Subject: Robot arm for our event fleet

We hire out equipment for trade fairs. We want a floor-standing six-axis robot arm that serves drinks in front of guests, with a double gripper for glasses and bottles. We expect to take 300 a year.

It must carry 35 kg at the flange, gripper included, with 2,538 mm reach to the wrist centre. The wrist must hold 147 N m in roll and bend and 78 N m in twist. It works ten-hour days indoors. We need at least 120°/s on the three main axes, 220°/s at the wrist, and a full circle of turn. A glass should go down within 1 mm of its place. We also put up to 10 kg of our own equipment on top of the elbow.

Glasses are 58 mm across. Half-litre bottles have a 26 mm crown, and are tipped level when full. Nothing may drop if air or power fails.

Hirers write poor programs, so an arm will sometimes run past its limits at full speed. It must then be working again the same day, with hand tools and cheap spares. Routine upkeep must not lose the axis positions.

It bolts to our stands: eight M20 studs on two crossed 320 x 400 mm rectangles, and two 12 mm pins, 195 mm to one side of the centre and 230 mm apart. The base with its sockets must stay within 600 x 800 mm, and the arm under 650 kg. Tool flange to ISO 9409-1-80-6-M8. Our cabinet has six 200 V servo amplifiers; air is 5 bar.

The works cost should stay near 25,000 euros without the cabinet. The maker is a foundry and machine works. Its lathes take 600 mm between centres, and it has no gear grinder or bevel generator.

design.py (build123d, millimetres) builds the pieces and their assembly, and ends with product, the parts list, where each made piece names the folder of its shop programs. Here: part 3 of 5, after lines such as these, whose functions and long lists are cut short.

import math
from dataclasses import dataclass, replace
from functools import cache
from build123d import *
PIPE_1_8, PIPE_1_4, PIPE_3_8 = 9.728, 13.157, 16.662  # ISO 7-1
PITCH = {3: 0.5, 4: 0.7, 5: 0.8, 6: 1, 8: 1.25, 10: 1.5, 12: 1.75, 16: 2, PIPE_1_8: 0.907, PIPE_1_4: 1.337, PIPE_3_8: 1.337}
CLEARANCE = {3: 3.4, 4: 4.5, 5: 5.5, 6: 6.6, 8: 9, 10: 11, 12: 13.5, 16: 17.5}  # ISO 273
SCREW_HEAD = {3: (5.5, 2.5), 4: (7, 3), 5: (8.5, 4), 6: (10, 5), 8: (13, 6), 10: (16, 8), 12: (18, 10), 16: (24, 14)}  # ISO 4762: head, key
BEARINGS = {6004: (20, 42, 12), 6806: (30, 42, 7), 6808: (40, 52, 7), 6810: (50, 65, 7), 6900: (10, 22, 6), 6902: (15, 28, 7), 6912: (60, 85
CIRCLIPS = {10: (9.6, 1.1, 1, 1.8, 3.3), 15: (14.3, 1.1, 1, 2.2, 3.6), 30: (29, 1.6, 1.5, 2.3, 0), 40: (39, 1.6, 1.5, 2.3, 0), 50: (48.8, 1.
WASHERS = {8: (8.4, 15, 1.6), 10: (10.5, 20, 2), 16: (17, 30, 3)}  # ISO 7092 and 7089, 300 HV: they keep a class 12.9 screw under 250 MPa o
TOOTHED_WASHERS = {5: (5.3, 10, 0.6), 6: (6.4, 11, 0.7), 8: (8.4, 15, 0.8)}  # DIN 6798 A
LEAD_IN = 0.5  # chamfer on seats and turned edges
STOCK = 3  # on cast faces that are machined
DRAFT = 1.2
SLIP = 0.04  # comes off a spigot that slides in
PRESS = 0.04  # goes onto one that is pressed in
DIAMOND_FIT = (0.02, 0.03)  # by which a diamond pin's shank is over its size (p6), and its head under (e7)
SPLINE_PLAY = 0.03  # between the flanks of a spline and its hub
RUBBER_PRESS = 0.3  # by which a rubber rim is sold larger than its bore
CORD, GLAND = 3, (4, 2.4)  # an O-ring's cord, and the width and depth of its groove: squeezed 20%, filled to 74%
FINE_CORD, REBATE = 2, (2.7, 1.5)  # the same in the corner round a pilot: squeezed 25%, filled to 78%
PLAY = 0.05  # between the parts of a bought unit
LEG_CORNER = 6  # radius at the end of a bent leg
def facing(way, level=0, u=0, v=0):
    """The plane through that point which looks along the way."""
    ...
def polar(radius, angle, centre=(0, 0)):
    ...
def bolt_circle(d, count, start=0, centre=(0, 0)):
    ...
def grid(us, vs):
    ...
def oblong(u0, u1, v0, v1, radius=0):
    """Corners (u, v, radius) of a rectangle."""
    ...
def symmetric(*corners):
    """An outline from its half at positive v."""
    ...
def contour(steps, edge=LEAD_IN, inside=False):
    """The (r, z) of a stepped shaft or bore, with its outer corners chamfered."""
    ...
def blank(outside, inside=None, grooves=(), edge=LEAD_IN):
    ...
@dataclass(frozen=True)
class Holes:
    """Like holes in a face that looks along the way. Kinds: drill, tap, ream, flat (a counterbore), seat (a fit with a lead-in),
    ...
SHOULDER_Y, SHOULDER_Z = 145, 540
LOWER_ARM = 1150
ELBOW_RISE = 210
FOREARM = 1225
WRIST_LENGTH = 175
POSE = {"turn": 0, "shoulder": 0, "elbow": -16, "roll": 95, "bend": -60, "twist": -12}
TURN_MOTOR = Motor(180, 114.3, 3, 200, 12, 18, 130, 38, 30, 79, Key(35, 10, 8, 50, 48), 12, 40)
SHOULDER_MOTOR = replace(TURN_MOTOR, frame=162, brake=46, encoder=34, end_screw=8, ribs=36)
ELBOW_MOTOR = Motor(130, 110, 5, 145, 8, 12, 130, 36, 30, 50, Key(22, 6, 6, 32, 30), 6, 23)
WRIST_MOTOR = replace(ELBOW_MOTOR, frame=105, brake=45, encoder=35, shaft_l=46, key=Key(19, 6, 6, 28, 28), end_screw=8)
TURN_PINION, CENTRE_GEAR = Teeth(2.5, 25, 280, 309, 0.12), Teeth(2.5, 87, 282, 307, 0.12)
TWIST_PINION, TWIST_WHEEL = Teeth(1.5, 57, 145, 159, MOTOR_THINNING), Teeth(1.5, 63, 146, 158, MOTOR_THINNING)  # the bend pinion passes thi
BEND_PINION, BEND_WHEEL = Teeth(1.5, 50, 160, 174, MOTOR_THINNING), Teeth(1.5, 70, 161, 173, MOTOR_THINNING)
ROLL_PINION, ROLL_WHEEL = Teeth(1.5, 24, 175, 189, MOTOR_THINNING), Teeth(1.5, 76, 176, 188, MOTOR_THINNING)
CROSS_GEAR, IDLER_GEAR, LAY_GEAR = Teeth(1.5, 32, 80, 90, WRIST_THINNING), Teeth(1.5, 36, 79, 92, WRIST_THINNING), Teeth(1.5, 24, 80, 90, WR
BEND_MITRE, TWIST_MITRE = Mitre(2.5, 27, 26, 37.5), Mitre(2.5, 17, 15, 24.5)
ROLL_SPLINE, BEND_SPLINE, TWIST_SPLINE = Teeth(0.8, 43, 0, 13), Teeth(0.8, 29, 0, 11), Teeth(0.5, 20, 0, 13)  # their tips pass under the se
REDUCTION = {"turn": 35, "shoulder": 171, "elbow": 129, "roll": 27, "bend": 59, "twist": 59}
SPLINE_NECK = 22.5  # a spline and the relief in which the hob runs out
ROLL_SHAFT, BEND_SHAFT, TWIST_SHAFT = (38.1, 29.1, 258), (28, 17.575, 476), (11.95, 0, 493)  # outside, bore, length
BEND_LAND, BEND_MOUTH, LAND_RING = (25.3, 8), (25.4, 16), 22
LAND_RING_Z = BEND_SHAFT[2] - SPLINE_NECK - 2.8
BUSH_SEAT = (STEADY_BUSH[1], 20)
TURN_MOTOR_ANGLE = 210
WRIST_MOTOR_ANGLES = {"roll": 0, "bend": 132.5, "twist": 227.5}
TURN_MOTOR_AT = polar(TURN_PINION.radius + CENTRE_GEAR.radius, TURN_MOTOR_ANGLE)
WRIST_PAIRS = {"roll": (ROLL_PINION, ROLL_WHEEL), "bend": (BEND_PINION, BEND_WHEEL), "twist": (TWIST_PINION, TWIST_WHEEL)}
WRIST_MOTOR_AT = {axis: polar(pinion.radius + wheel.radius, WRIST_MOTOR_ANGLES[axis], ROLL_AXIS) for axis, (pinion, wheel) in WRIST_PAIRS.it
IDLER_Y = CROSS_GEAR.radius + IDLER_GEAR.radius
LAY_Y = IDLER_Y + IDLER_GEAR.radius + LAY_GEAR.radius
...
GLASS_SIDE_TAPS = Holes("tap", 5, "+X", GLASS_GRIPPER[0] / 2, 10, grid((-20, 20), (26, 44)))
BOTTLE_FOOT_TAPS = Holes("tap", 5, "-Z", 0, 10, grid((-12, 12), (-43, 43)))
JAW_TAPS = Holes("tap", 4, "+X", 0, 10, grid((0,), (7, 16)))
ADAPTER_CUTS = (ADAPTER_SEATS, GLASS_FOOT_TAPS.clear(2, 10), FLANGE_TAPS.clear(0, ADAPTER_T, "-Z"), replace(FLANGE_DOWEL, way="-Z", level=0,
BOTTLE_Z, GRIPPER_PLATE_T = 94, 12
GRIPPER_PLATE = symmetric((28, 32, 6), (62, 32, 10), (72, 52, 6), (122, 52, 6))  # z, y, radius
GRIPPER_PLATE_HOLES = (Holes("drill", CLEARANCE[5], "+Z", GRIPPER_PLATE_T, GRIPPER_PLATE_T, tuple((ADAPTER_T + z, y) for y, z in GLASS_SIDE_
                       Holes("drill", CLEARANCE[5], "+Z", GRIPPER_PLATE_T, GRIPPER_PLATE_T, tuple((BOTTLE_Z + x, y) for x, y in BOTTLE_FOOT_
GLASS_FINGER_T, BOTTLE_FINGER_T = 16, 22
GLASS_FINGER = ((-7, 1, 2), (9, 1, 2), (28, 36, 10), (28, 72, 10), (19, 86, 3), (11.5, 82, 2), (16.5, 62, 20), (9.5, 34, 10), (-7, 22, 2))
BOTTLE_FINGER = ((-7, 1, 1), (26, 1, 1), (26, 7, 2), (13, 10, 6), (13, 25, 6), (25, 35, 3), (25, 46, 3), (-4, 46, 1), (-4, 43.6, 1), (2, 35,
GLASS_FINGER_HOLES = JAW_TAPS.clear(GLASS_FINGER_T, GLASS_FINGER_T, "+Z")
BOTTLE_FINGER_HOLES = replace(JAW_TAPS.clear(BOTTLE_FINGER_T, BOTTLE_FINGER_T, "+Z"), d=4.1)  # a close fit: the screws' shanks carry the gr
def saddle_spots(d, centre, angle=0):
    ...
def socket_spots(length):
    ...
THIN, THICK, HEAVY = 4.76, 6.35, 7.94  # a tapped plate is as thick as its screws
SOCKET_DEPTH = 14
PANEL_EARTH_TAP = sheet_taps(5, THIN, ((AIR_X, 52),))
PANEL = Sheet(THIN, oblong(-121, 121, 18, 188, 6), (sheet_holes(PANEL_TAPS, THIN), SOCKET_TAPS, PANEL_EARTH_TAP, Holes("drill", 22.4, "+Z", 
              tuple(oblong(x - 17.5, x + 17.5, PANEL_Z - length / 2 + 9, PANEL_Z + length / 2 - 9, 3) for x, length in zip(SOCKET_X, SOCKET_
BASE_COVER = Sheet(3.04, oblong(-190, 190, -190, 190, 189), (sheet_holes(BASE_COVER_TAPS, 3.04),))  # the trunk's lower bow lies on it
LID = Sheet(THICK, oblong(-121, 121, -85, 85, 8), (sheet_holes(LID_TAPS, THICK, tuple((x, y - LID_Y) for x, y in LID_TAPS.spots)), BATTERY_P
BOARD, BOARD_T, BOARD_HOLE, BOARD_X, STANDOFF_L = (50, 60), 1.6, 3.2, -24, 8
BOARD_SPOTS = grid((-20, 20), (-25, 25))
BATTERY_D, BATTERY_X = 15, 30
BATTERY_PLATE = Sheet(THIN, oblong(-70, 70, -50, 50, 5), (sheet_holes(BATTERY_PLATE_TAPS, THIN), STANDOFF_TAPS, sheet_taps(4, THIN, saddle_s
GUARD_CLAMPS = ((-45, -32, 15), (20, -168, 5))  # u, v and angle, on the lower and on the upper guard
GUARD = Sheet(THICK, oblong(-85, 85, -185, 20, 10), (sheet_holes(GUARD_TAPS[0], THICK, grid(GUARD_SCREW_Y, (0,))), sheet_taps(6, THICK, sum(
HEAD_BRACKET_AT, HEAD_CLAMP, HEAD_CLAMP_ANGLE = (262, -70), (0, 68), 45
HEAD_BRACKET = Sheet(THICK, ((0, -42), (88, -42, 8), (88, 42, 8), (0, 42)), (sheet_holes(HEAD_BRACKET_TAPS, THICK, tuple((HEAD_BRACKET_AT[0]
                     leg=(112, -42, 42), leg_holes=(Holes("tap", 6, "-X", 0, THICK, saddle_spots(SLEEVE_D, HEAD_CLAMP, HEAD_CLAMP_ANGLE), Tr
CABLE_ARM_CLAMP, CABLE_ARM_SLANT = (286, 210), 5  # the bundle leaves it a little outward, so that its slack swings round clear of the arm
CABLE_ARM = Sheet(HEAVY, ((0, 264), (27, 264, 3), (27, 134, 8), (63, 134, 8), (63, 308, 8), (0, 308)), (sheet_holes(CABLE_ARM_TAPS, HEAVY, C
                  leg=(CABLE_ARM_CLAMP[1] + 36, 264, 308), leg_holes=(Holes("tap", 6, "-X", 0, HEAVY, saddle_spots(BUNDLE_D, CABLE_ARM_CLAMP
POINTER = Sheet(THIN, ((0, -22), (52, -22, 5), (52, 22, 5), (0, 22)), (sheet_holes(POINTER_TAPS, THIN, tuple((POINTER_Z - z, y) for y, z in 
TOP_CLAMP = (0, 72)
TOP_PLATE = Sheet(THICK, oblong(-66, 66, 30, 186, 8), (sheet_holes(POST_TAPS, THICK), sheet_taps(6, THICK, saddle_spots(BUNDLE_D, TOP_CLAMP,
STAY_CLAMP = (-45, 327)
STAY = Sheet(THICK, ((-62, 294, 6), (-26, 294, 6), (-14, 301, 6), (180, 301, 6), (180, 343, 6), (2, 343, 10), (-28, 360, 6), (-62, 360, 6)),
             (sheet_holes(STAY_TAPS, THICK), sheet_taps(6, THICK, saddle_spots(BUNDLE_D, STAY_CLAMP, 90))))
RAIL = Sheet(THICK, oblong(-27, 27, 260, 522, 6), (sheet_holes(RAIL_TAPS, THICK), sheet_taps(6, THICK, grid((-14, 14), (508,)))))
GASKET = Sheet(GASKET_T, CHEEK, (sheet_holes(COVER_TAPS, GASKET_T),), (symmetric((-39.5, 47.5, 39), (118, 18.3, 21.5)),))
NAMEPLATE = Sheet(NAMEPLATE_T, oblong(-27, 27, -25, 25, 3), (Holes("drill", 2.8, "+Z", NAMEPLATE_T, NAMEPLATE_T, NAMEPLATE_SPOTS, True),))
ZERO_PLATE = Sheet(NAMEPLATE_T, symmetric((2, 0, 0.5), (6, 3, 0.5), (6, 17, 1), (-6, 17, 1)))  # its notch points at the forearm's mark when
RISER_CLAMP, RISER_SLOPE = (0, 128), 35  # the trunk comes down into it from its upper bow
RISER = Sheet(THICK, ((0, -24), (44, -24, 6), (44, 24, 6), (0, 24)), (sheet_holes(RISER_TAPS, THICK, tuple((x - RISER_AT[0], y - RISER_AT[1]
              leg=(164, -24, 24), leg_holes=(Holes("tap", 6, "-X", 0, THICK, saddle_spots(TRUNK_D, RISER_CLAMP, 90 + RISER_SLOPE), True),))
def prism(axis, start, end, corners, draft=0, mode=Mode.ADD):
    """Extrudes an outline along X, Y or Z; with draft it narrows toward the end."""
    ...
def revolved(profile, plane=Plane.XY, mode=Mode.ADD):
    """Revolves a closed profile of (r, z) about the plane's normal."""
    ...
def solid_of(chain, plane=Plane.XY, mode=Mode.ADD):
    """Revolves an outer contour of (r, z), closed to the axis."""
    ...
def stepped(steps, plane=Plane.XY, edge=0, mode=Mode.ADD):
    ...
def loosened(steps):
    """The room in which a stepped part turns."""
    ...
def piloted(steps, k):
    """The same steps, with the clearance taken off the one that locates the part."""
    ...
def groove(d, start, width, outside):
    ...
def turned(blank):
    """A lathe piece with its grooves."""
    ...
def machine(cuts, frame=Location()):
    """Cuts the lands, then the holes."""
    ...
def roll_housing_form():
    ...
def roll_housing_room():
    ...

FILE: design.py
def make_roll_housing():
    rear = contour(HOUSING_SPIGOT)
    with BuildPart() as housing:
        add(roll_housing_form())
        add(roll_housing_room(), mode=Mode.SUBTRACT)
        revolved([(0, rear[0][1]), *rear[:-2], (rear[-2][0], DRUM_FACE), (DRUM_D, DRUM_FACE), (DRUM_D, 180), (0, 180)], facing("+Y"), Mode.SUBTRACT)
        machine((ROLL_BEARING_SEAT, ROLL_CIRCLIP_ROOM, HOUSING_DOWELS, HOUSING_DUCTS, *HOUSING_FLANGE_CUTS, *ROLL_HOUSING_CUTS, HOUSING_PLUG, HOUSING_MARK))
    return housing.part


@cache
def forearm_form():
    lean, (x, y) = math.tan(math.radians(DRAFT)), HOSE_PAD
    with BuildPart() as flutes:  # four, between the ribs; the screws' heads lie in them
        for x0, x1 in ((RIB / 2, 100), (-100, -RIB / 2)):
            for way in (-1, 1):
                prism("Z", way * 90, way * RIB / 2, oblong(x0 - 1, x1 + 1, FLUTE_END + 1, -440, 4), DRAFT)
        stepped((-700, (FLUTE_D, -400)), facing("+Y"), mode=Mode.SUBTRACT)
    with BuildPart() as form:
        solid_of(FOREARM_PROFILE, facing("+Y"))
        add(flutes.part, mode=Mode.SUBTRACT)
        prism("X", -100, 100, symmetric((-800, 100, 0), (-420, 80, 0), (-150, NECK_FLAT, 100), (NOSE + STOCK + 1, NECK_FLAT, 9)), mode=Mode.INTERSECT)
        prism("Y", -260, 60, symmetric((-100, 60, 0), (NECK_SIDE + 60 * lean, 60, 0), (NECK_SIDE, 0, 0)), mode=Mode.SUBTRACT)
        solid_of([(44, 24), (56, BEND_FLANGE_BACK - 0.5, 8), (BEND_FLANGE_D / 2, BEND_FLANGE_BACK, 3), (BEND_FLANGE_D / 2, BEND_FACE + STOCK)], facing("+X"))
        for y0, y1 in ((FOREARM_END + 2, CUFF_SEAM - 2), (CUFF_SEAM + 2, FLUTE_END - 4)):
            prism("Z", -60, CUFF_PAD, oblong(-19, 19, y0, y1, 5), 3)
        solid_of([(11, 30), (10, NECK_PAD, 1)], facing("-Z", 0, *NOSE_PLUG.spots[0]))
        for way in (-1, 1):
            prism("Z", 0, NECK_PAD * way, [(*corner, 5) for corner in bolt_circle(56, 8, 22.5, (0, -57))], 3)
            prism("Z", 0, 21 * way, oblong(x, x + 16, y - 10, y + 10, 3))
    return form.part


@cache
def forearm_room():
    with BuildPart() as room:
        solid_of(FOREARM_ROOM, facing("+Y"))
        stepped((-100, (44, 0), (66, 120)), facing("+X"))
    return room.part


def make_forearm():
    with BuildPart() as forearm:
        add(forearm_form())
        add(forearm_room(), mode=Mode.SUBTRACT)
        machine(FLUTE_SEATS, Rot(0, -45, 0))
        machine((NOSE_LAND, *FOREARM_CUTS, *NECK_BORES, FOREARM_SCREW_HOLES, COLLAR_TAP, CUFF_HOLE, NOSE_PLUG, *FOREARM_MARKS))
    return forearm.part


@cache
def tilt_form():
    with BuildPart() as form:
        # The bridge is a wedge, so that the forearm clears it at 125 degrees.
        prism("X", CHEEK_FACE + 4, TILT_RING_FACE - 1, symmetric((59, 0, 30), (108, 62, 10), (125, 62, 5)))
        prism("Y", 40, 140, symmetric((CHEEK_FACE, 33, 0), (-56, 35, 20), (-28, 66, 0), (120, 66, 0)), mode=Mode.INTERSECT)
        prism("X", TILT_RING_IN + 3, TILT_RING_FACE - 1, symmetric((50, 84, 0), (108, 60, 0)))  # webs blend the ring into the bridge
        prism("Z", -80, 80, ((56, 130), (104, 90), (104, 130)), mode=Mode.SUBTRACT)
        solid_of([(60, 22), (BEND_FLANGE_D / 2 + 4, 41), (BEND_FLANGE_D / 2 + 4, 120)], facing("+X"), Mode.SUBTRACT)
        stepped((TILT_RING_IN, (TILT_RING_D, TILT_RING_FACE + STOCK)), facing("+X"), edge=2)
        prism("X", CHEEK_FACE - STOCK, CHEEK_IN, CHEEK, DRAFT)
        solid_of([(52, 104), (BARREL_D / 2, 114), (BARREL_D / 2, BARREL_FACE + STOCK)], facing("+Y"))
    return form.part


@cache
def tilt_room():
    with BuildPart() as room:
        stepped((-120, (74, -40), (10, 62), (BEND_CASE[1][0] - 2 * STOCK, 140)), facing("+X"))
    return room.part


def make_tilting_housing():
    with BuildPart() as housing:
        add(tilt_form())
        add(tilt_room(), mode=Mode.SUBTRACT)
        machine((*TILT_CUTS, TILT_PLUG_WELL, TILT_PLUG))
    return housing.part


@cache
def gear_cover_form():
    with BuildPart() as form:
        prism("X", CHEEK_FACE + STOCK, COVER_TOP, CHEEK, 3)
        chamfer(form.faces().sort_by(Axis.X)[0].edges(), 4)
        prism("Z", -70, 70, ((COVER_TOP - 1, 106), (COVER_TOP + 19, 131), (COVER_TOP - 1, 131)), mode=Mode.SUBTRACT)  # the nose falls toward the flange
    return form.part


def make_gear_cover():
    with BuildPart() as cover:
        add(gear_cover_form())
        machine(GEAR_COVER_CUTS)
    return cover.part


# ---------------------------------------------------------------- gears, shafts and other turned pieces


@cache
def gear_outline(teeth):
    foot = max(teeth.root / 2, teeth.radius * math.cos(math.radians(20)))
    radii = (foot, (foot + teeth.tip / 2) / 2, teeth.tip / 2 + 0.05)
    start, end = teeth.half_angle(foot), 360 / teeth.count - teeth.half_angle(foot)
    with BuildLine() as tooth:
        for side in (-1, 1):
            ThreePointArc(*[polar(r, side * teeth.half_angle(r)) for r in radii])
        Line(*[polar(radii[-1], side * teeth.half_angle(radii[-1])) for side in (-1, 1)])
        Polyline(*dict.fromkeys([polar(foot, start), polar(teeth.root / 2, start), polar(teeth.root / 2, end), polar(foot, end)]))
    with BuildSketch() as sketch:
        make_face([place * edge for place in PolarLocations(0, teeth.count) for edge in tooth.edges()])
    return sketch.sketch


def cut_teeth(teeth):
    with BuildSketch(Plane.XY.offset(teeth.start)) as gaps:
        Circle(teeth.tip / 2 + 1)
        add(gear_outline(teeth), mode=Mode.SUBTRACT)
    extrude(gaps.sketch, teeth.end - teeth.start, mode=Mode.SUBTRACT)


def spline_corners(spline):
    """The broached outline of a hub for that spline."""
    gap = replace(spline, backlash=spline.backlash - SPLINE_PLAY)
    low, high = spline.bore / 2 - 0.05, spline.tip / 2 + 0.15
    lean = (gap.half_angle(low) - gap.half_angle(high)) / (high - low)
    return [polar(r, 360 * k / spline.count + side * (gap.half_angle(gap.radius) + lean * (gap.radius - r)))
            for k in range(spline.count) for side, r in ((-1, low), (-1, high), (1, high), (1, low))]


def cut_spline_bore(spline, piece):
    prism("Z", piece.inside[0][1], piece.inside[-1][1], spline_corners(spline), mode=Mode.SUBTRACT)

def cut_keyway(key, piece):
    prism("Z", piece.inside[0][1], piece.inside[-1][1], oblong(0, key.roof, -key.width / 2, key.width / 2), mode=Mode.SUBTRACT)


def key_slot(key, mode=Mode.SUBTRACT):
    with BuildSketch(facing("+X", key.floor, 0, key.middle)) as slot:
        SlotOverall(key.length, key.width, rotation=90)
    extrude(slot.sketch, key.height, mode=mode)


def cut_mitre_teeth(mitre):
    sections = []
    for size in (0.55, 1.12):  # the gap shrinks toward the apex
        right = [spot * size for spot in mitre.flank]
        left = [Vector(spot.X, -spot.Y, spot.Z) for spot in right]
        over = (left[2] + right[2]) / 2 + Vector(1, 0, -1) * size
        with BuildLine() as gap:
            ThreePointArc(*right)
            Polyline(right[2], over, left[2])
            ThreePointArc(*left[::-1])
            Line(left[0], right[0])
        sections.append(Face(gap.wire()))
    cutter = loft(sections, ruled=True, mode=Mode.PRIVATE)
    with PolarLocations(0, mitre.count):
        add(cutter, mode=Mode.SUBTRACT)


def turned_piece(piece, cuts=()):
    with BuildPart() as part:
        turned(piece)
        machine(cuts)
    return part.part


def spur_gear(piece, teeth, key=None, spline=None):
    with BuildPart() as gear:
        turned(piece)
        cut_teeth(teeth)
        if key:
            cut_keyway(key, piece)
        if spline:
            cut_spline_bore(spline, piece)
    return gear.part


def shaft_blank(sizes, spline):
    d, bore, length = sizes
    grooves = tuple((spline.relief, z, SPLINE_NECK - spline.end, spline.tip) for z in (spline.end, length - SPLINE_NECK))
    return blank((0, (spline.tip, SPLINE_NECK), (d, length - SPLINE_NECK), (spline.tip, length)), (0, (bore, length)) if bore else None, grooves)


def bend_shaft_blank():
    """The bush's seat is at its rear, and the O-ring's land at its front."""
    (d, bore, length), (land, width), tip = BEND_SHAFT, BEND_LAND, BEND_SPLINE.tip
    grooves = (*shaft_blank(BEND_SHAFT, BEND_SPLINE).grooves, (BEND_MOUTH[0] - 2 * REBATE[1], LAND_RING_Z - REBATE[0] / 2, REBATE[0], land))
    return blank((0, (tip, SPLINE_NECK), (d, length - SPLINE_NECK - width), (land, length - SPLINE_NECK), (tip, length)), (0, BUSH_SEAT, (bore, length)), grooves)


def shaft_splines(sizes, spline):
    return [replace(spline, start=z, end=z + spline.end) for z in (0, sizes[2] - spline.end)]


def splined_shaft(sizes, spline, piece=None):
    with BuildPart() as shaft:
        turned(piece or shaft_blank(sizes, spline))
        for teeth in shaft_splines(sizes, spline):
            cut_teeth(teeth)
    return shaft.part


def coupling(piece, spline):
    with BuildPart() as sleeve:
        turned(piece)
        cut_spline_bore(spline, piece)
    return sleeve.part


def keyed_mitre(piece, mitre, key, cuts=()):
    with BuildPart() as gear:
        turned(piece)
        cut_mitre_teeth(mitre)
        key_slot(key)
        machine(cuts)
    return gear.part


def make_bend_driving_mitre():
    with BuildPart() as gear:
        turned(BEND_DRIVER)
        cut_mitre_teeth(BEND_MITRE)
        cut_spline_bore(BEND_SPLINE, BEND_DRIVER)
        machine([SPACER_TAP])
    return gear.part


def make_twist_driving_mitre():
    with BuildPart() as gear:
        turned(TWIST_DRIVER)
        cut_mitre_teeth(TWIST_MITRE)
        cut_teeth(TWIST_DRIVER_SPLINE)
    return gear.part


def make_bend_driven_mitre():
    return keyed_mitre(BEND_FOLLOWER, BEND_MITRE, BEND_KEY, [BEND_END_TAP])


def make_twist_driven_mitre():
    return keyed_mitre(TWIST_FOLLOWER, TWIST_MITRE, TWIST_KEY, [TWIST_END_TAP])


def make_cross_mitre():
    return keyed_mitre(CROSS_MITRE, TWIST_MITRE, CROSS_KEY)


def make_turn_pinion():
    return spur_gear(TURN_PINION_BLANK, TURN_PINION, TURN_MOTOR.key)


def make_roll_pinion():
    return spur_gear(WRIST_PINION_BLANKS["roll"], ROLL_PINION, WRIST_MOTOR.key)


def make_bend_pinion():
    return spur_gear(WRIST_PINION_BLANKS["bend"], BEND_PINION, WRIST_MOTOR.key)


def make_twist_pinion():
    return spur_gear(WRIST_PINION_BLANKS["twist"], TWIST_PINION, WRIST_MOTOR.key)


def make_roll_gear():
    return spur_gear(ROLL_WHEEL_BLANK, ROLL_WHEEL, spline=ROLL_SPLINE)


def make_bend_gear():
    return spur_gear(BEND_WHEEL_BLANK, BEND_WHEEL, spline=BEND_SPLINE)


def make_twist_gear():
    return spur_gear(TWIST_WHEEL_BLANK, TWIST_WHEEL, spline=TWIST_SPLINE)


def make_cross_gear():
    return spur_gear(CROSS_GEAR_BLANK, CROSS_GEAR, CROSS_KEY)


def make_idler_gear():
    return spur_gear(IDLER_BLANK, IDLER_GEAR)


def make_lay_gear():
    return spur_gear(LAY_GEAR_BLANK, LAY_GEAR, CROSS_KEY)


def make_roll_shaft():
    return splined_shaft(ROLL_SHAFT, ROLL_SPLINE)


def make_bend_shaft():
    return splined_shaft(BEND_SHAFT, BEND_SPLINE, bend_shaft_blank())


def make_twist_shaft():
    return splined_shaft(TWIST_SHAFT, TWIST_SPLINE)


def make_bend_coupling():
    return coupling(BEND_COUPLING, BEND_SPLINE)


def make_twist_coupling():
    return coupling(TWIST_COUPLING, TWIST_SPLINE)


def make_guide_tube():
    return turned_piece(GUIDE_TUBE)


def make_motor_plate():
    return turned_piece(MOTOR_PLATE, MOTOR_PLATE_CUTS)


def make_idler_pin():
    return turned_piece(IDLER_PIN)


def make_cross_sleeve():
    return turned_piece(CROSS_SLEEVE, [SLEEVE_HOLES])


def make_lay_sleeve():
    return turned_piece(LAY_SLEEVE)


def make_bearing_spacer():
    return turned_piece(BEARING_SPACER)


def make_bend_collar():
    return turned_piece(BEND_COLLAR)


def make_twist_collar():
    return turned_piece(TWIST_COLLAR)


def make_bend_cover():
    return turned_piece(BEND_COVER, BEND_COVER_CUTS)


def make_twist_cover():
    return turned_piece(TWIST_COVER, TWIST_COVER_CUTS)


def make_tool_flange():
    return turned_piece(TOOL_FLANGE, (*FLANGE_CUTS, FLANGE_MARK, FLANGE_PLUG))


def make_crush_tube():
    with BuildPart() as tube:
        with BuildSketch():
            Circle(TURN_CRUSH.d / 2)
            Circle(TURN_CRUSH.bore / 2, mode=Mode.SUBTRACT)
        extrude(amount=TURN_CRUSH.length)
    return tube.part


def make_crush_cup():
    return turned_piece(CRUSH_CUP, [CUP_HOLE])


def make_gripper_adapter():
    return turned_piece(ADAPTER, ADAPTER_CUTS)


# ---------------------------------------------------------------- milled and sheet pieces, and the board


def milled_plate(corners, thickness, cuts):
    with BuildPart() as plate:
        prism("Z", 0, thickness, corners)
        machine(cuts)
    return plate.part


def sheet_piece(sheet):
    t, r = sheet.thickness, sheet.bend_radius
    with BuildPart() as piece:
        prism("Z", 0, t, [(max(u, r + t), *rest) for u, *rest in sheet.corners] if sheet.leg else sheet.corners)
        if sheet.leg:
            height, v0, v1 = sheet.leg
            with BuildSketch(facing("-Y", v1)) as bend:
                with Locations((r + t, r + t)):
                    Circle(r + t)
                    Circle(r, mode=Mode.SUBTRACT)
                Rectangle(r + t, r + t, align=Align.MIN, mode=Mode.INTERSECT)
            extrude(bend.sketch, v1 - v0)
            prism("X", 0, t, ((v0, r + t), (v1, r + t), (v1, height, LEG_CORNER), (v0, height, LEG_CORNER)))
        for window in sheet.windows:
            prism("Z", 0, t, window, mode=Mode.SUBTRACT)
        machine(sheet.holes + sheet.leg_holes)
    return piece.part


def make_gripper_plate():
    return milled_plate(GRIPPER_PLATE, GRIPPER_PLATE_T, GRIPPER_PLATE_HOLES)


def make_glass_finger():
    return milled_plate(GLASS_FINGER, GLASS_FINGER_T, [GLASS_FINGER_HOLES])


def make_bottle_finger():
    return milled_plate(BOTTLE_FINGER, BOTTLE_FINGER_T, [BOTTLE_FINGER_HOLES])


def stopper_block(stopper):
    with BuildPart() as block:
        prism("Z", -stopper.sunk, stopper.step, stopper.foot_outline)
        prism("Z", stopper.step, stopper.height, stopper.head_outline)
        machine(stopper.cuts)
    return block.part


def seated_block(stopper):
    with BuildPart() as block:
        add(stopper_block(stopper))
        for seat, angle in stopper.crush.seats:
            machine([seat], Rot(Z=angle))
    return block.part


def make_turn_dog():
    return seated_block(DOG)


def make_elbow_stopper():
    return seated_block(STOPPER)


def make_stop_slide():
    with BuildPart() as slide:
        extrude(SLIDE.sketch, SLIDE_H)
    return slide.part


def make_base_cover():
    return sheet_piece(BASE_COVER)


def make_connector_panel():
    return sheet_piece(PANEL)


def make_box_lid():
    return sheet_piece(LID)


def make_battery_plate():
    return sheet_piece(BATTERY_PLATE)


def make_cable_guard():
    return sheet_piece(GUARD)


def make_riser_bracket():
    return sheet_piece(RISER)


def make_head_bracket():
    return sheet_piece(HEAD_BRACKET)


def make_elbow_bracket():
    return sheet_piece(CABLE_ARM)


def make_zero_pointer():
    return sheet_piece(POINTER)


def make_top_plate():
    return sheet_piece(TOP_PLATE)


def make_cable_stay():
    return sheet_piece(STAY)


def make_equipment_rail():
    return sheet_piece(RAIL)


def make_cover_gasket():
    return sheet_piece(GASKET)


def make_nameplate():
    return sheet_piece(NAMEPLATE)


def make_zero_plate():
    return sheet_piece(ZERO_PLATE)


def make_battery_board():
    with BuildPart() as board:
        with BuildSketch():
            Rectangle(*BOARD)
            with Locations(*BOARD_SPOTS):
                Circle(BOARD_HOLE / 2, mode=Mode.SUBTRACT)
        extrude(amount=BOARD_T)
    return board.part


# ---------------------------------------------------------------- bought parts


def hexagon(across_flats, start, end, mode=Mode.ADD):
    prism("Z", start, end, bolt_circle(across_flats / math.cos(math.radians(30)), 6), mode=mode)


@cache
def make_round(outside, inside=None, cuts=(), key=None, edge=0):
    """A bought round part; its tapped holes are plain."""
    with BuildPart() as part:
        stepped(outside, edge=edge)
        if inside:
            stepped(inside, mode=Mode.SUBTRACT)
        if key:
            prism("Z", inside[0], inside[1][1], oblong(0, key.roof, -key.width / 2, key.width / 2), mode=Mode.SUBTRACT)
        machine(replace(cut, through=True) for cut in cuts)
    return part.part


@cache
def make_cap_screw(size, length, washer=None):
    head, key = SCREW_HEAD[size]
    with BuildPart() as screw:
        if washer:
            solid_of([(washer[1] / 2, -washer[2]), (washer[1] / 2, 0)])
        solid_of([(size / 2 - 0.4, -length), (size / 2, 0.4 - length), (size / 2, 0), (head / 2, 0), (head / 2, 0.9 * size), (head / 2 - 0.1 * size, size)])
        hexagon(key, 0.45 * size, size, Mode.SUBTRACT)
    return screw.part


@cache
def make_set_screw(size, length):
    with BuildPart() as screw:
        stepped((-length, (size, 0)), edge=0.5)
        hexagon(round(size / 2), -0.4 * length, 0, Mode.SUBTRACT)
    return screw.part


def make_nut(size, across_flats, height):
    with BuildPart() as nut:
        hexagon(across_flats, 0, height)
        Hole(size / 2)
    return nut.part


def make_drive_rivet():
    with BuildPart() as rivet:
        solid_of([(1, -6), ((RIVET_HOLES.d + PRESS) / 2, -5.5), ((RIVET_HOLES.d + PRESS) / 2, 0), (2.2, 0), (2.2, 1.6, 1.4)])
    return rivet.part


def make_diamond_pin(d, shank, head, collar):
    """The round shank lies under z = 0. The head keeps two lands, a fifth of its size wide, and locates along Y only."""
    over, under = DIAMOND_FIT
    land, rise = d / 10, d / 2
    with BuildPart() as pin:
        solid_of([*contour((-shank, (d + over, 0)))[:2], ((d + over) / 2, 0), ((d - under) / 2, 0), *contour((0, (d - under, head)))[2:]])
        for side in (-1, 1):
            prism("Z", 0, head, symmetric((side * (land + rise * math.tan(math.radians(30))), 0, 0), (side * land, rise, 0), (side * d, rise, 0)), mode=Mode.SUBTRACT)
        if collar:
            stepped((0, (PIN_COLLAR_D, PIN_COLLAR_T)))
    return pin.part


def make_standoff():
    with BuildPart() as standoff:
        hexagon(5.5, 0, STANDOFF_L)
        stepped((-3, (3, 0)))
        stepped((2, (3, STANDOFF_L)), mode=Mode.SUBTRACT)
    return standoff.part


def make_key(key):
    with BuildPart() as part:
        key_slot(key, Mode.ADD)
    return part.part


def make_inner_ring(number):
    d, outside, width = BEARINGS[number]
    return make_round((0, (d + 0.32 * (outside - d), width)), (0, (d, width)))


def make_outer_ring(number):
    d, outside, width = BEARINGS[number]
    shield = outside - 0.32 * (outside - d)
    return make_round((0, (outside, width)), (0, (shield, 0.3), (d + 0.32 * (outside - d) + PLAY, width - 0.3), (shield, width)))


def make_circlip(shaft):
    d, _, thickness, back, lug = CIRCLIPS[shaft]
    with BuildPart() as ring:
        with BuildSketch():
            if lug:
                with Locations((0, 0.2 * back)):
                    Circle(d / 2 + 0.8 * back)
                Rectangle(2.6 * lug, d, align=(Align.CENTER, Align.MAX))
                Circle(d / 2 + lug, mode=Mode.INTERSECT)
            else:
                Circle(d / 2 + back)
            Circle(d / 2, mode=Mode.SUBTRACT)
            Rectangle(0.8 * lug or 2 * back, d, align=(Align.CENTER, Align.MAX), mode=Mode.SUBTRACT)
        extrude(amount=thickness)
    return ring.part


def make_shaft_seal(d, outside, width):
    r, rim, t = d / 2, outside / 2 + PRESS, min((outside - d) / 10, 1)
    with BuildPart() as seal:
        revolved([(r + t, 0), (rim, 0), (rim, width), (rim - 1.5 * t, width), (rim - 1.5 * t, 2), (r + 2.2 * t, 2), (r + 2.2 * t, width - 0.5), (r + 1.2 * t, width - 0.5),
                  (r, 0.75 * width), (r, 0.65 * width)])
    return seal.part


def make_grommet():
    """It is pushed into a tube that ends at z = 0, and covers its edge."""
    r = GUIDE_BORE / 2
    with BuildPart() as grommet:
        revolved([(r - 1.3, -10), (r + RUBBER_PRESS / 2, -10), (r + RUBBER_PRESS / 2, 0), (r + 4.2, 0), (r + 4.2, 3, 1.5), (r - 1.3, 3, 3)])
    return grommet.part


def make_o_ring(bore, cord):
    with BuildPart() as ring:
        Torus((bore + cord) / 2, cord / 2)
    return ring.part


@cache
def make_motor_frame(motor):
    half, notch = motor.side / 2, motor.bolt_d * math.sqrt(0.125) - motor.screw - 1
    with BuildPart() as frame:
        prism("Z", -motor.frame, 0, oblong(-half, half, -half, half, motor.side / 10))
        for u, v in grid((-1, 1), (-1, 1)):  # the corners are cut back for the screws
            prism("Z", -motor.frame, -motor.flange, oblong(u * notch, u * motor.side, v * notch, v * motor.side, motor.screw), mode=Mode.SUBTRACT)
        with BuildSketch(Plane.XY.offset(-motor.flange - 10)) as flutes:
            with PolarLocations(half, 3, 90, 270):
                with GridLocations(0, motor.side / 7, 1, 3):
                    Rectangle(5, 5)
        extrude(flutes.sketch, motor.flange + 22 - motor.frame, mode=Mode.SUBTRACT)
        stepped((0, (motor.pilot - SLIP, motor.pilot_h)))
        prism("X", half - 1, half + 10, oblong(-24, 24, 2 - motor.frame, 50 - motor.frame, 5))
        stepped((0, (motor.plug, 10)), motor.power_socket)
        stepped(loosened(rotor_steps(motor)), mode=Mode.SUBTRACT)
        machine([Holes("drill", CLEARANCE[motor.screw], "+Z", 0, motor.flange, motor.spots(), True)])
    return frame.part


def rotor_steps(motor):
    return (-motor.frame - motor.brake - 12, (10, -motor.frame - motor.brake + 4), (motor.key.shaft, 22 - motor.frame), (motor.side // 2, -26),
            (motor.key.shaft + 8, motor.pilot_h), (motor.key.shaft, motor.shaft_l))


@cache
def make_motor_rotor(motor):
    with BuildPart() as rotor:
        stepped(rotor_steps(motor))
        key_slot(motor.key)
        machine([replace(motor.end_hole, through=True)])
    return rotor.part


@cache
def make_motor_brake(motor):
    back, d = -motor.frame - motor.brake, motor.side - 6
    with BuildPart() as brake:
        if motor.ribs:
            solid_of([(d / 2, back, 6), (d / 2, -motor.frame)])
            with BuildSketch(Plane.XY.offset(back)) as flutes:
                with PolarLocations(d / 2, motor.ribs):
                    Rectangle(6, 7)
            extrude(flutes.sketch, motor.brake - 8, mode=Mode.SUBTRACT)
        else:
            prism("Z", back, -motor.frame, [(*corner, 16) for corner in bolt_circle(d / math.cos(math.radians(22.5)), 8, 22.5)])
            fillet(brake.faces().sort_by(Axis.Z)[0].edges(), 4)
        for spot in bolt_circle(d - 18, 4, 45):  # the heads of the tie screws
            add(facing("-Z", back, *spot).location * make_cap_screw(5, 8))
        stepped(loosened(rotor_steps(motor)), mode=Mode.SUBTRACT)
    return brake.part


@cache
def make_motor_encoder(motor):
    front = -motor.frame - motor.brake
    with BuildPart() as encoder:
        solid_of([(42, front - motor.encoder, 8), (46, front)])
        prism("Z", front - motor.encoder - 2, front, oblong(-20, motor.encoder_socket.origin.X, -19, 19, 4))  # the connector's cover
        stepped((0, (17, 8)), motor.encoder_socket)
        stepped(loosened(rotor_steps(motor)), mode=Mode.SUBTRACT)
    return encoder.part


def plug_outlet(size):
    return facing("+X", 1.8 * size, 0, 1.1 * size)


@cache
def make_angle_plug(size):
    with BuildPart() as plug:
        stepped((0, (size + 8, size // 2 + 1), (size + 3, round(1.7 * size))), edge=1)
        stepped((-1.8 * size, (size - 1, -10), (size + 1, 0)), plug_outlet(size))
        stepped((0, (size, size // 2)), mode=Mode.SUBTRACT)
    return plug.part


def make_reducer_case(case, carrier, taps, o_ring=None):
    """The pin ring and its flange; o_ring is where a groove runs round its pilot."""
    (pilot, face), (_, top) = case[1:3]
    centre = [sum(values) / len(taps.spots) for values in zip(*taps.spots)]
    with BuildPart() as ring:
        stepped(piloted(case, 1), edge=LEAD_IN)
        stepped(loosened(carrier), mode=Mode.SUBTRACT)
        machine([replace(taps.clear(top, top - face, "+Z"), spots=tuple((u - centre[0], v - centre[1]) for u, v in taps.spots))])
        if o_ring:
            groove(pilot - 2 * GLAND[1], o_ring - GLAND[0] / 2, GLAND[0], pilot)
    return ring.part


def make_turn_case():
    """A duct leads from the plug in its flange to the underside of the gears."""
    (_, z), = TURN_CASE_PLUG.spots
    with BuildPart() as case:
        add(make_reducer_case(TURN_CASE, TURN_CARRIER, TURN_CASE_TAPS))
        machine([TURN_CASE_PLUG, replace(TURN_CASE_PLUG, kind="flat", d=5, depth=60), Holes("flat", 6, "+Z", z + 4, z + 4 - TURN_CARRIER[1][1], ((114, 0),))])
    return case.part


def make_bend_case():
    """Its back wall steadies the input, and has holes for the grease and to reach the carrier's screws."""
    inner, back = BEND_CARRIER[-1][1] + PLAY, BEND_CASE[-1][1]
    with BuildPart() as case:
        add(make_reducer_case(BEND_CASE, BEND_CARRIER, TILT_RING_TAPS))
        stepped((BEND_INPUT[-1][1] + PLAY, (BEND_INPUT[-1][0] - 2 * PLAY, back)))
        stepped((BEND_INPUT[-1][1], (26, back)), mode=Mode.SUBTRACT)
        machine([BEND_TAPS.sunk(back, back - inner, "+Z"), BEND_DUCTS[0]])
    return case.part


def make_turn_carrier():
    with BuildPart() as carrier:
        add(make_round(piloted(TURN_CARRIER, -1), (TURN_CARRIER[0], (GUIDE_D, TURN_CARRIER[-1][1])), (TURN_CARRIER_TAPS, CARRIER_GLANDS["turn"])))
        stepped(loosened(CENTRE_GEAR_STEM), mode=Mode.SUBTRACT)
        stepped((GUIDE_RING_Z - GLAND[0] / 2, (58.5, GUIDE_RING_Z + GLAND[0] / 2)), mode=Mode.SUBTRACT)  # for the O-ring round the guide tube
    return carrier.part


def make_centre_gear():
    with BuildPart() as gear:
        add(make_round((*CENTRE_GEAR_STEM, (CENTRE_GEAR.tip, CENTRE_GEAR.end)), (CENTRE_GEAR_STEM[0], (62, CENTRE_GEAR.end))))
        cut_teeth(CENTRE_GEAR)
    return gear.part


def make_carrier(carrier, hub, bore, cuts, pilot=-1):
    """A wrist reducer's output, round its input sleeve."""
    with BuildPart() as part:
        add(make_round(piloted(carrier, pilot), (hub[-1][1], (bore, carrier[-1][1])), cuts))
        stepped((carrier[0] - 9, *loosened(hub)[1:]), mode=Mode.SUBTRACT)
    return part.part

def make_roll_input():
    return coupling(blank(ROLL_INPUT, (ROLL_INPUT[0], (ROLL_SPLINE.bore, ROLL_INPUT[-1][1]))), ROLL_SPLINE)


@cache
def make_saddle_clamp(d):
    width, span = (20, saddle_span(d)) if d > 20 else (12, saddle_span(d))
    with BuildPart() as clamp:
        prism("Z", 0, 2, oblong(-span - 0.4 * width, span + 0.4 * width, -width / 2, width / 2, 3))
        stepped((-width / 2, (d + 3.6, width / 2)), facing("+Y", 0, 0, d / 2 + 2))
        stepped((-width, (d, width)), facing("+Y", 0, 0, d / 2 + 2), mode=Mode.SUBTRACT)
        machine([Holes("drill", CLEARANCE[6 if d > 20 else 4], "+Z", 2, 2, saddle_spots(d, (0, 0)), True)])
    return clamp.part


def make_panel_socket(length):
    half = length / 2
    with BuildPart() as socket:
        prism("Z", 0, 4, oblong(-21.5, 21.5, -half - 5, half + 5, 4))
        prism("Z", 4, 29, oblong(-21.5, 21.5, 5 - half, half - 5, 5))
        prism("Z", -SOCKET_DEPTH, 0, oblong(-17, 17, 9.5 - half, half - 9.5, 3))
        prism("Z", 16, 29, oblong(-18, 18, 8.5 - half, half - 8.5, 3), mode=Mode.SUBTRACT)
        machine([Holes("drill", CLEARANCE[4], "+Z", 4, 4, socket_spots(length), True)])
    return socket.part


def make_box_unit(taps, corners, height, nose):
    """The valve or the user socket: a body on the casing's side, with a round coil or cap."""
    centre = [sum(values) / 4 for values in list(zip(*corners))[:2]]
    with BuildPart() as unit:
        prism("X", taps.level, taps.level - height, corners)
        stepped((0, nose), facing("-X", taps.level - height, *centre), edge=1)
        machine([taps.clear(taps.level - height, height)])
    return unit.part


def gripper_body(sizes, cuts):
    thick, wide, length = sizes
    with BuildPart() as body:
        prism("Z", 0, length, oblong(-thick / 2, thick / 2, -wide / 2, wide / 2, 3))
        for side in (-1, 1):
            y0, y1 = side * (JAW_Y - JAW_STROKE - 7), side * (JAW_Y + 7)
            prism("Z", length - 12 - PLAY, length - 6 + PLAY, oblong(-16 - PLAY, 4 + PLAY, y0, y1), mode=Mode.SUBTRACT)  # T-slot for a jaw
            prism("Z", length - 7, length, oblong(-12 - PLAY, PLAY, y0, y1), mode=Mode.SUBTRACT)
        machine(replace(cut, through=True) for cut in cuts)
    return body.part


def make_glass_gripper():
    _, wide, length = GLASS_GRIPPER
    with BuildPart() as body:
        add(gripper_body(GLASS_GRIPPER, (GLASS_FOOT_TAPS, GLASS_SIDE_TAPS, GLASS_PORT)))
        for x, side in grid((-7, 7), (-1, 1)):  # grooves for position switches
            prism("Z", 0, length - 24, oblong(x - 2, x + 2, side * (wide / 2 - 3), side * wide), mode=Mode.SUBTRACT)
    return body.part


def make_bottle_gripper():
    thick, wide, length = BOTTLE_GRIPPER
    with BuildPart() as body:
        add(gripper_body(BOTTLE_GRIPPER, (BOTTLE_FOOT_TAPS, BOTTLE_PORT)))
        for way, side in (("-X", -1), ("+X", 1)):
            prism("Z", 0, BOTTLE_GUIDE_Z, oblong(-thick, thick, side * BOTTLE_WAIST / 2, side * wide), mode=Mode.SUBTRACT)
            prism("X", side * thick / 2, side * (thick / 2 + 1), oblong(-32, 32, BOTTLE_GUIDE_Z, length, 1))  # cover plate
            machine([Holes("flat", 8, way, side * thick / 2, 6, grid((-26, 26), (32,))), Holes("flat", 4, way, side * thick / 2, 5, grid((-26, 26), (9,)))])  # for mounting by its side
    return body.part


@cache
def make_gripper_jaw():
    with BuildPart() as jaw:
        prism("Z", -12, -6, oblong(-16, 4, -7, 7))
        prism("Z", -6, JAW_L, oblong(-12, 0, -7, 7))
        machine([replace(JAW_TAPS, through=True)])
    return jaw.part


# ---------------------------------------------------------------- frames in the pose

WORLD = Location()
SHOULDER = Pos(0, SHOULDER_Y, SHOULDER_Z) * Rot(X=-POSE["shoulder"])
ELBOW = SHOULDER * Pos(Z=LOWER_ARM) * Rot(X=POSE["elbow"])
HOUSING = ELBOW * Pos(Z=ELBOW_RISE)
WRIST = HOUSING * Pos(Y=FOREARM) * Rot(Y=POSE["roll"])
TILT = WRIST * Rot(X=POSE["bend"])


def on(frame, way, level=0, u=0, v=0):
    return frame * facing(way, level, u, v).location


def meshing(teeth, mate, mate_angle, bearing):
    """The angle at which a gear meshes with its mate, from which it lies at that bearing."""
    return bearing + 180 + (180 + (bearing - mate_angle) * mate.count) / teeth.count


SHOULDER_LINE, ELBOW_LINE = on(SHOULDER, "+X"), on(ELBOW, "+X")
ROLL_LINE = on(HOUSING, "+Y")
SHAFT_LINE = ROLL_LINE * Rot(Z=POSE["roll"])
NECK_LINE, BEND_LINE, TILT_LINE, TWIST_LINE = on(WRIST, "-Y"), on(WRIST, "+X"), on(TILT, "+X"), on(TILT, "+Y")
CROSS_LINE = on(WRIST, "-X") * Rot(Z=180)
IDLER_ANGLE = meshing(IDLER_GEAR, CROSS_GEAR, 180 + POSE["bend"], 0)
LAY_ANGLE = meshing(LAY_GEAR, IDLER_GEAR, IDLER_ANGLE, 0)
IDLER_LINE, LAY_LINE = on(TILT, "-X", 0, IDLER_Y) * Rot(Z=IDLER_ANGLE), on(TILT, "-X", 0, LAY_Y) * Rot(Z=LAY_ANGLE)
INPUT_LINE = TWIST_LINE * Rot(Z=-LAY_ANGLE)
FLANGE_LINE = TWIST_LINE * Rot(Z=180 + POSE["twist"])
TOOL = FLANGE_LINE * Pos(Z=WRIST_LENGTH)
PINION_LINE = on(WORLD, "+Z", 0, *TURN_MOTOR_AT) * Rot(Z=meshing(TURN_PINION, CENTRE_GEAR, 0, TURN_MOTOR_ANGLE))
PINION_LINES = {axis: on(ELBOW, "+Y", 0, *WRIST_MOTOR_AT[axis]) * Rot(Z=meshing(*pair, POSE["roll"], -WRIST_MOTOR_ANGLES[axis])) for axis, pair in WRIST_PAIRS.items()}

# Each motor: its sizes, its rating, its mass in kg, its link, where its frame stands, where its rotor stands, and which way its plugs point.
MOTORS = {
    "turn": (TURN_MOTOR, "2.9 kW 18.6 N m", 19.5, "head", on(WORLD, "-Z", PEDESTAL_TOP, *TURN_MOTOR_AT) * Rot(Z=90), PINION_LINE * Pos(Z=PEDESTAL_TOP) * Rot(X=180), (125, 180)),
    "shoulder": (SHOULDER_MOTOR, "4.4 kW 28.4 N m", 25, "head", SHOULDER_LINE * Pos(Z=BOSS_BACK) * Rot(Z=-90), SHOULDER_LINE * Pos(Z=BOSS_BACK), (230, 180)),
    "elbow": (ELBOW_MOTOR, "1.9 kW 12 N m", 11, "casing", ELBOW_LINE * Pos(Z=PLATE_FACE) * Rot(Z=180), ELBOW_LINE * Pos(Z=PLATE_FACE), (205, 170)),
    **{axis: (WRIST_MOTOR, "0.85 kW 5.4 N m", 7.5, "casing", on(ELBOW, "+Y", MOTOR_FACE, *WRIST_MOTOR_AT[axis]) * Rot(Z=turn), PINION_LINES[axis] * Pos(Z=MOTOR_FACE), (270, 270))
       for axis, turn in (("roll", -90), ("bend", 180), ("twist", 180))},
}
POWER_PLUGS = {axis: frame * motor.power_socket.location * Rot(Z=swivel[0]) for axis, (motor, _, _, _, frame, _, swivel) in MOTORS.items()}
ENCODER_PLUGS = {axis: frame * motor.encoder_socket.location * Rot(Z=swivel[1]) for axis, (motor, _, _, _, frame, _, swivel) in MOTORS.items()}

PANEL_AT = on(WORLD, "-Y", BOX_BACK)
LID_AT = Pos(0, LID_Y, BOX_TOP)
BATTERY_PLATE_AT = LID_AT * Pos(Z=THICK)
BOARD_AT = on(BATTERY_PLATE_AT, "-Z", -STANDOFF_L, BOARD_X)
RISER_PLACE, HEAD_BRACKET_PLACE = Pos(*RISER_AT, TABLE_TOP), Pos(*HEAD_BRACKET_AT, TABLE_TOP) * Rot(Z=180)
GUARD_PLACES = [on(SHOULDER, "+X", taps.level, 0, taps.spots[0][1]) for taps in GUARD_TAPS]
CABLE_ARM_PLACE = on(ELBOW, "+X", RING_FACE) * Rot(Z=CABLE_ARM_ANGLE - 90)
DOG_PLACE, SLIDE_PLACE = on(WORLD, "-Z", TABLE_Z), Pos(Z=BASE_H - GROOVE_DEPTH)
TUBE_PLACES, CUP_PLACES = TURN_CRUSH.places(DOG_PLACE), ELBOW_CRUSH.places(CABLE_ARM_PLACE)
ZERO_PLATE_PLACE = on(TILT, "-Y", CHEEK[0][0], CHEEK_FACE - STOCK) * Rot(Y=DRAFT) * Pos(X=20)
EARTH_PLACES = EARTH_SEATS.places(lift=-EARTH_SEATS.depth)
PANEL_EARTH_PLACE = on(PANEL_AT, "-Z", 0, *PANEL_EARTH_TAP.spots[0])
GUARD_SCREW_PLACES = [place for taps in GUARD_TAPS for place in taps.places(SHOULDER, THICK)]
ARM_SCREW_PLACES = [seats.places(SHOULDER, -seats.depth) for seats in ARM_SEATS]
HOUSING_SCREW_PLACES = HOUSING_SEATS.places(HOUSING, -HOUSING_SEATS.depth)
FOREARM_SCREW_PLACES = ROLL_CARRIER_TAPS.places(SHAFT_LINE, FLUTE_END - FOREARM_SEAT)
SADDLES = {  # bore, link, place
    "Base clamp": (TRUNK_D, "base", Pos(0, BASE_CLAMP_Y, BASE_WALL)),
    "Battery clamp": (BATTERY_D, "base", on(BATTERY_PLATE_AT, "-Z", 0, BATTERY_X)),
    "Pedestal clamp": (BRANCH_D, "head", on(WORLD, "-X", PEDESTAL_CLAMP_TAPS.level, *PEDESTAL_CLAMP) * Rot(Z=90)),
    "Riser clamp": (TRUNK_D, "head", on(RISER_PLACE, "-X", 0, *RISER_CLAMP) * Rot(Z=90 - RISER_SLOPE)),
    "Head clamp": (SLEEVE_D, "head", on(HEAD_BRACKET_PLACE, "-X", 0, *HEAD_CLAMP) * Rot(Z=-HEAD_CLAMP_ANGLE)),
    **{name: (SLEEVE_D, "arm", guard * Pos(u, v, THICK) * Rot(Z=angle)) for name, guard, (u, v, angle) in zip(("Lower clamp", "Upper clamp"), GUARD_PLACES, GUARD_CLAMPS)},
    "Elbow clamp": (BUNDLE_D, "casing", on(CABLE_ARM_PLACE, "-X", 0, *CABLE_ARM_CLAMP) * Rot(Z=90 + CABLE_ARM_SLANT)),
    "Side clamp": (BUNDLE_D, "casing", on(HOUSING, "+X", SIDE_CLAMP_TAPS.level, *SIDE_CLAMP) * Rot(Z=SIDE_CLAMP_ANGLE)),
    "Top clamp": (BUNDLE_D, "casing", on(ELBOW, "-Z", POST_TOP, *TOP_CLAMP) * Rot(Z=90)),
    "Stay clamp": (BUNDLE_D, "casing", on(ELBOW, "-X", CASING_SIDE - THICK, *STAY_CLAMP) * Rot(Z=90)),
    "Hose clamp": (HOSE_CLAMP_D, "forearm", on(WRIST, "-X", *HOSE_PAD) * Rot(Z=90)),
}
GRIPPER_PLATE_AT = TOOL * Plane((GLASS_GRIPPER[0] / 2, 0, 0), (0, 0, 1), (1, 0, 0)).location
GLASS_AT, BOTTLE_AT = TOOL * Pos(Z=ADAPTER_T), GRIPPER_PLATE_AT * Pos(BOTTLE_Z, 0, GRIPPER_PLATE_T)
GLASS_PORT, BOTTLE_PORT = Holes("tap", 5, "-X", -GLASS_GRIPPER[0] / 2, 5, ((-14, 66),)), Holes("tap", 5, "-Y", -BOTTLE_WAIST / 2, 5, ((0, 22),))
JAWS = {f"{name} jaw {k + 1}": (frame * Pos(0, side * JAW_Y, sizes[2]), side)
        for name, frame, sizes in (("glass", GLASS_AT, GLASS_GRIPPER), ("bottle", BOTTLE_AT, BOTTLE_GRIPPER)) for k, side in enumerate((1, -1))}
FINGER_T = {name: GLASS_FINGER_T if "glass" in name else BOTTLE_FINGER_T for name in JAWS}
FINGERS = [on(at, "+X") if side > 0 else on(at, "-X", FINGER_T[name]) * Rot(Z=180) for name, (at, side) in JAWS.items()]
FINGER_SCREWS = [(name, place) for name, (at, _) in JAWS.items() for place in JAW_TAPS.places(at, FINGER_T[name])]
FITTING_L = 18
PLUG_PITCH = {23: 1, 40: 1.5}
CABLE_CLAMPS = [name for name, (d, _, _) in SADDLES.items() if d >= BUNDLE_D and name != "Side clamp"]  # those on steel and iron

# ---------------------------------------------------------------- parts list

BLUE, BLACK = "#3f8fe0 paint", "#1c1c1e paint"
A356, WROUGHT, GEAR_STEEL, SHAFT_STEEL, C45, SHEET = "aluminium A356", "aluminium 6061-T6", "case-hardening steel 16MnCr5", "alloy steel 42CrMo4", "steel C45", "mild steel S235"
GREY_IRON, DUCTILE_IRON, SHEET_ALUMINIUM, ACETAL = "cast iron", "ductile iron", "aluminium 5052-H32", "acetal (POM)"
# The aluminium castings are solution-treated, quenched and aged to T6 before they are machined.
STRONG_SHEET = "structural steel S355"
GASKET_PAPER = "card"
REDUCERS = {axis: f"{kind} cycloidal reducer {REDUCTION[axis]}:1, {torque} N m, with oil seal and main bearings for a tilting moment of {moment} N m" for axis, kind, torque, moment in (
    ("turn", "hollow", 1960, 8820), ("shoulder", "two-stage", 3724, 7050), ("elbow", "two-stage", 1225, 3430),
    ("roll", "hollow", 270, 1660), ("bend", "compact", 270, 780), ("twist", "flat", 120, 380))}
GRIPPERS = {"glass": "parallel gripper with single-acting air cylinder, bore 25, normally closed by its spring",
            "bottle": "wide parallel gripper with single-acting air cylinder, bore 40, normally closed by its spring"}
PIECES, BODIES, COPIES = {}, {"base": []}, {}


def listed(name, body, places, shape, entry):
    """Enters copies of a piece in the parts list and on their body (one body for all, or one for each), and places them."""
    places = [places] if isinstance(places, Location) else list(places)
    PIECES[name] = entry
    COPIES[name] = [f"{name}-{k + 1}" for k in range(len(places))]
    for copy, owner in zip(COPIES[name], [body] * len(places) if isinstance(body, str) else body):
        BODIES.setdefault(owner, []).append(copy)
    return [place * shape for place in places]


def made(name, body, places, shape, material, finish="steel"):
    return listed(name, body, places, shape, {"folder": name.lower().replace(" ", "_"), "material": material, "finish": finish})


def bought(name, body, places, shape, title, grams=None, finish="steel", material="steel", threads=(), flexible=False):
    entry = {"bought": title, "finish": finish, "material": material, "grams": grams, "threads": list(threads), "flexible": flexible}
    return listed(name, body, places, shape, {word: value for word, value in entry.items() if value})


def thread(male, d, pitch, start, end, plane=Plane.XY):
    return {"male": male, "d": d, "pitch": pitch, "from": list(plane.offset(start).origin), "to": list(plane.offset(end).origin)}


def along(line, *levels):
    return [line * Pos(Z=level) for level in levels]


def screws(name, body, places, size, length, finish="blackened steel"):
    return listed(name, body, places, make_cap_screw(size, length), {"bought": f"ISO4762 M{size}x{length}", "finish": finish})


def hard_washers(name, body, places, size):
    bore, d, thickness = WASHERS[size]
    return bought(name, body, places, make_round((0, (d, thickness)), (0, (bore, thickness))), f"hardened washer M{size}, {bore} x {d} x {thickness}, 300 HV", None, BLUE)


def washer_screws(name, body, places, size, length, toothed=False):
    """Screws with a captive washer, which lies at the place."""
    washer, kind, finish = (TOOTHED_WASHERS[size], "toothed lock", "zinc steel") if toothed else (WASHERS[size], "hardened", BLUE)
    return bought(name, body, over(places, washer), make_cap_screw(size, length, washer), f"socket head cap screw M{size}x{length} with captive {kind} washer {washer[1]} x {washer[2]}, DIN 6900",
                  None, finish, threads=[thread(True, size, PITCH[size], -washer[2], -length)])


def over(places, washer):
    return [place * Pos(Z=washer[2]) for place in places]


def inner_rings(name, body, places, number, kind=""):
    return bought(name, body, places, make_inner_ring(number), bearing_title(number) + kind, material="bearing steel")


def outer_rings(name, body, places, number, kind=""):
    return bought(name, body, places, make_outer_ring(number), bearing_title(number) + kind, material="bearing steel")


def bearing_title(number):
    return f"BEARING {number}" if BEARINGS[number][0] <= 20 else "deep groove ball bearing {}, {} x {} x {}".format(number, *BEARINGS[number])


def seals(name, body, places, *sizes):
    return bought(name, body, places, make_shaft_seal(*sizes), "rotary shaft seal {} x {} x {}, fkm".format(*sizes), None, "black rubber", "rubber FKM")


def o_rings(name, body, places, bore, cord=CORD):
    return bought(name, body, places, make_o_ring(bore, cord), f"ORING {bore}x{cord}", None, "black rubber", "rubber NBR")


def face_ring(name, body, frame, groove):
    return o_rings(name, body, groove.places(frame, -groove.depth / 2), groove.d)


def pilot_rings(name, body, faces, pilot):
    """Each face looks into the rebate."""
    return o_rings(name, body, [face * Pos(Z=REBATE[1] / 2) for face in faces], pilot, FINE_CORD)


def flat_rings(name, body, places, title, sizes, material="steel"):
    bore, d, thickness = sizes
    return bought(name, body, places, make_round((0, (d, thickness)), (0, (bore + 0.1, thickness))), f"{title} {bore} x {d} x {thickness}", None, material, material)


def end_caps(name, body, places, d, width):
    return bought(name, body, places, make_round((0, (d + RUBBER_PRESS, width)), (2, (d - 4, width))), f"sealing end cap VK {d} x {width}, rubber on a steel cup", None, BLUE, "rubber NBR")


def power_plugs(name, amps, *axes):
    motor, _, _, link = MOTORS[axes[0]][:4]
    return bought(name, link, [POWER_PLUGS[axis] for axis in axes], make_angle_plug(motor.plug), f"angled motor plug M{motor.plug}, 6 pins, {amps} A 630 V", {23: 140, 40: 420}[motor.plug],
                  "#3a3a3c paint", "zinc", [thread(False, motor.plug, PLUG_PITCH[motor.plug], 0, 11)])


def circlips(name, body, places, shaft):
    kind = "shaft circlip DIN 471" if CIRCLIPS[shaft][-1] else "shaft circlip without lugs, snap ring SW"
    return bought(name, body, places, make_circlip(shaft), "{0} {1} x {4}, groove {2} x {3}".format(kind, shaft, *CIRCLIPS[shaft]), None, "blackened steel", "spring steel", flexible=True)


def keys(name, body, places, key):
    return bought(name, body, places, make_key(key), f"parallel key DIN 6885 A {key.width} x {key.height} x {key.length}")


def diamond_pin(name, body, place, hole, head, collar=False):
    """Its shank fills that hole."""
    title = f"diamond locating pin, hardened, shank {hole.d} p6 x {hole.depth}, head {hole.d} e7 x {head}" + (f" with collar {PIN_COLLAR_D} x {PIN_COLLAR_T}" if collar else "")
    return bought(name, body, place, make_diamond_pin(hole.d, hole.depth, head, collar), title)


def washers(name, body, places, size, d, thickness):
    return bought(name, body, places, make_round((0, (d, thickness)), (0, (size + 0.4, thickness))), f"large washer M{size}, {d} x {thickness}")


def grease_plugs(name, body, places, size):
    inch, length = {PIPE_1_8: ("1/8", 8), PIPE_1_4: ("1/4", 10), PIPE_3_8: ("3/8", 10)}[size]
    return bought(name, body, places, make_set_screw(size, length), f"taper screw plug DIN906 R{inch}, steel, hexagon socket", None, "blackened steel", threads=[thread(True, size, PITCH[size], 0, -length)])
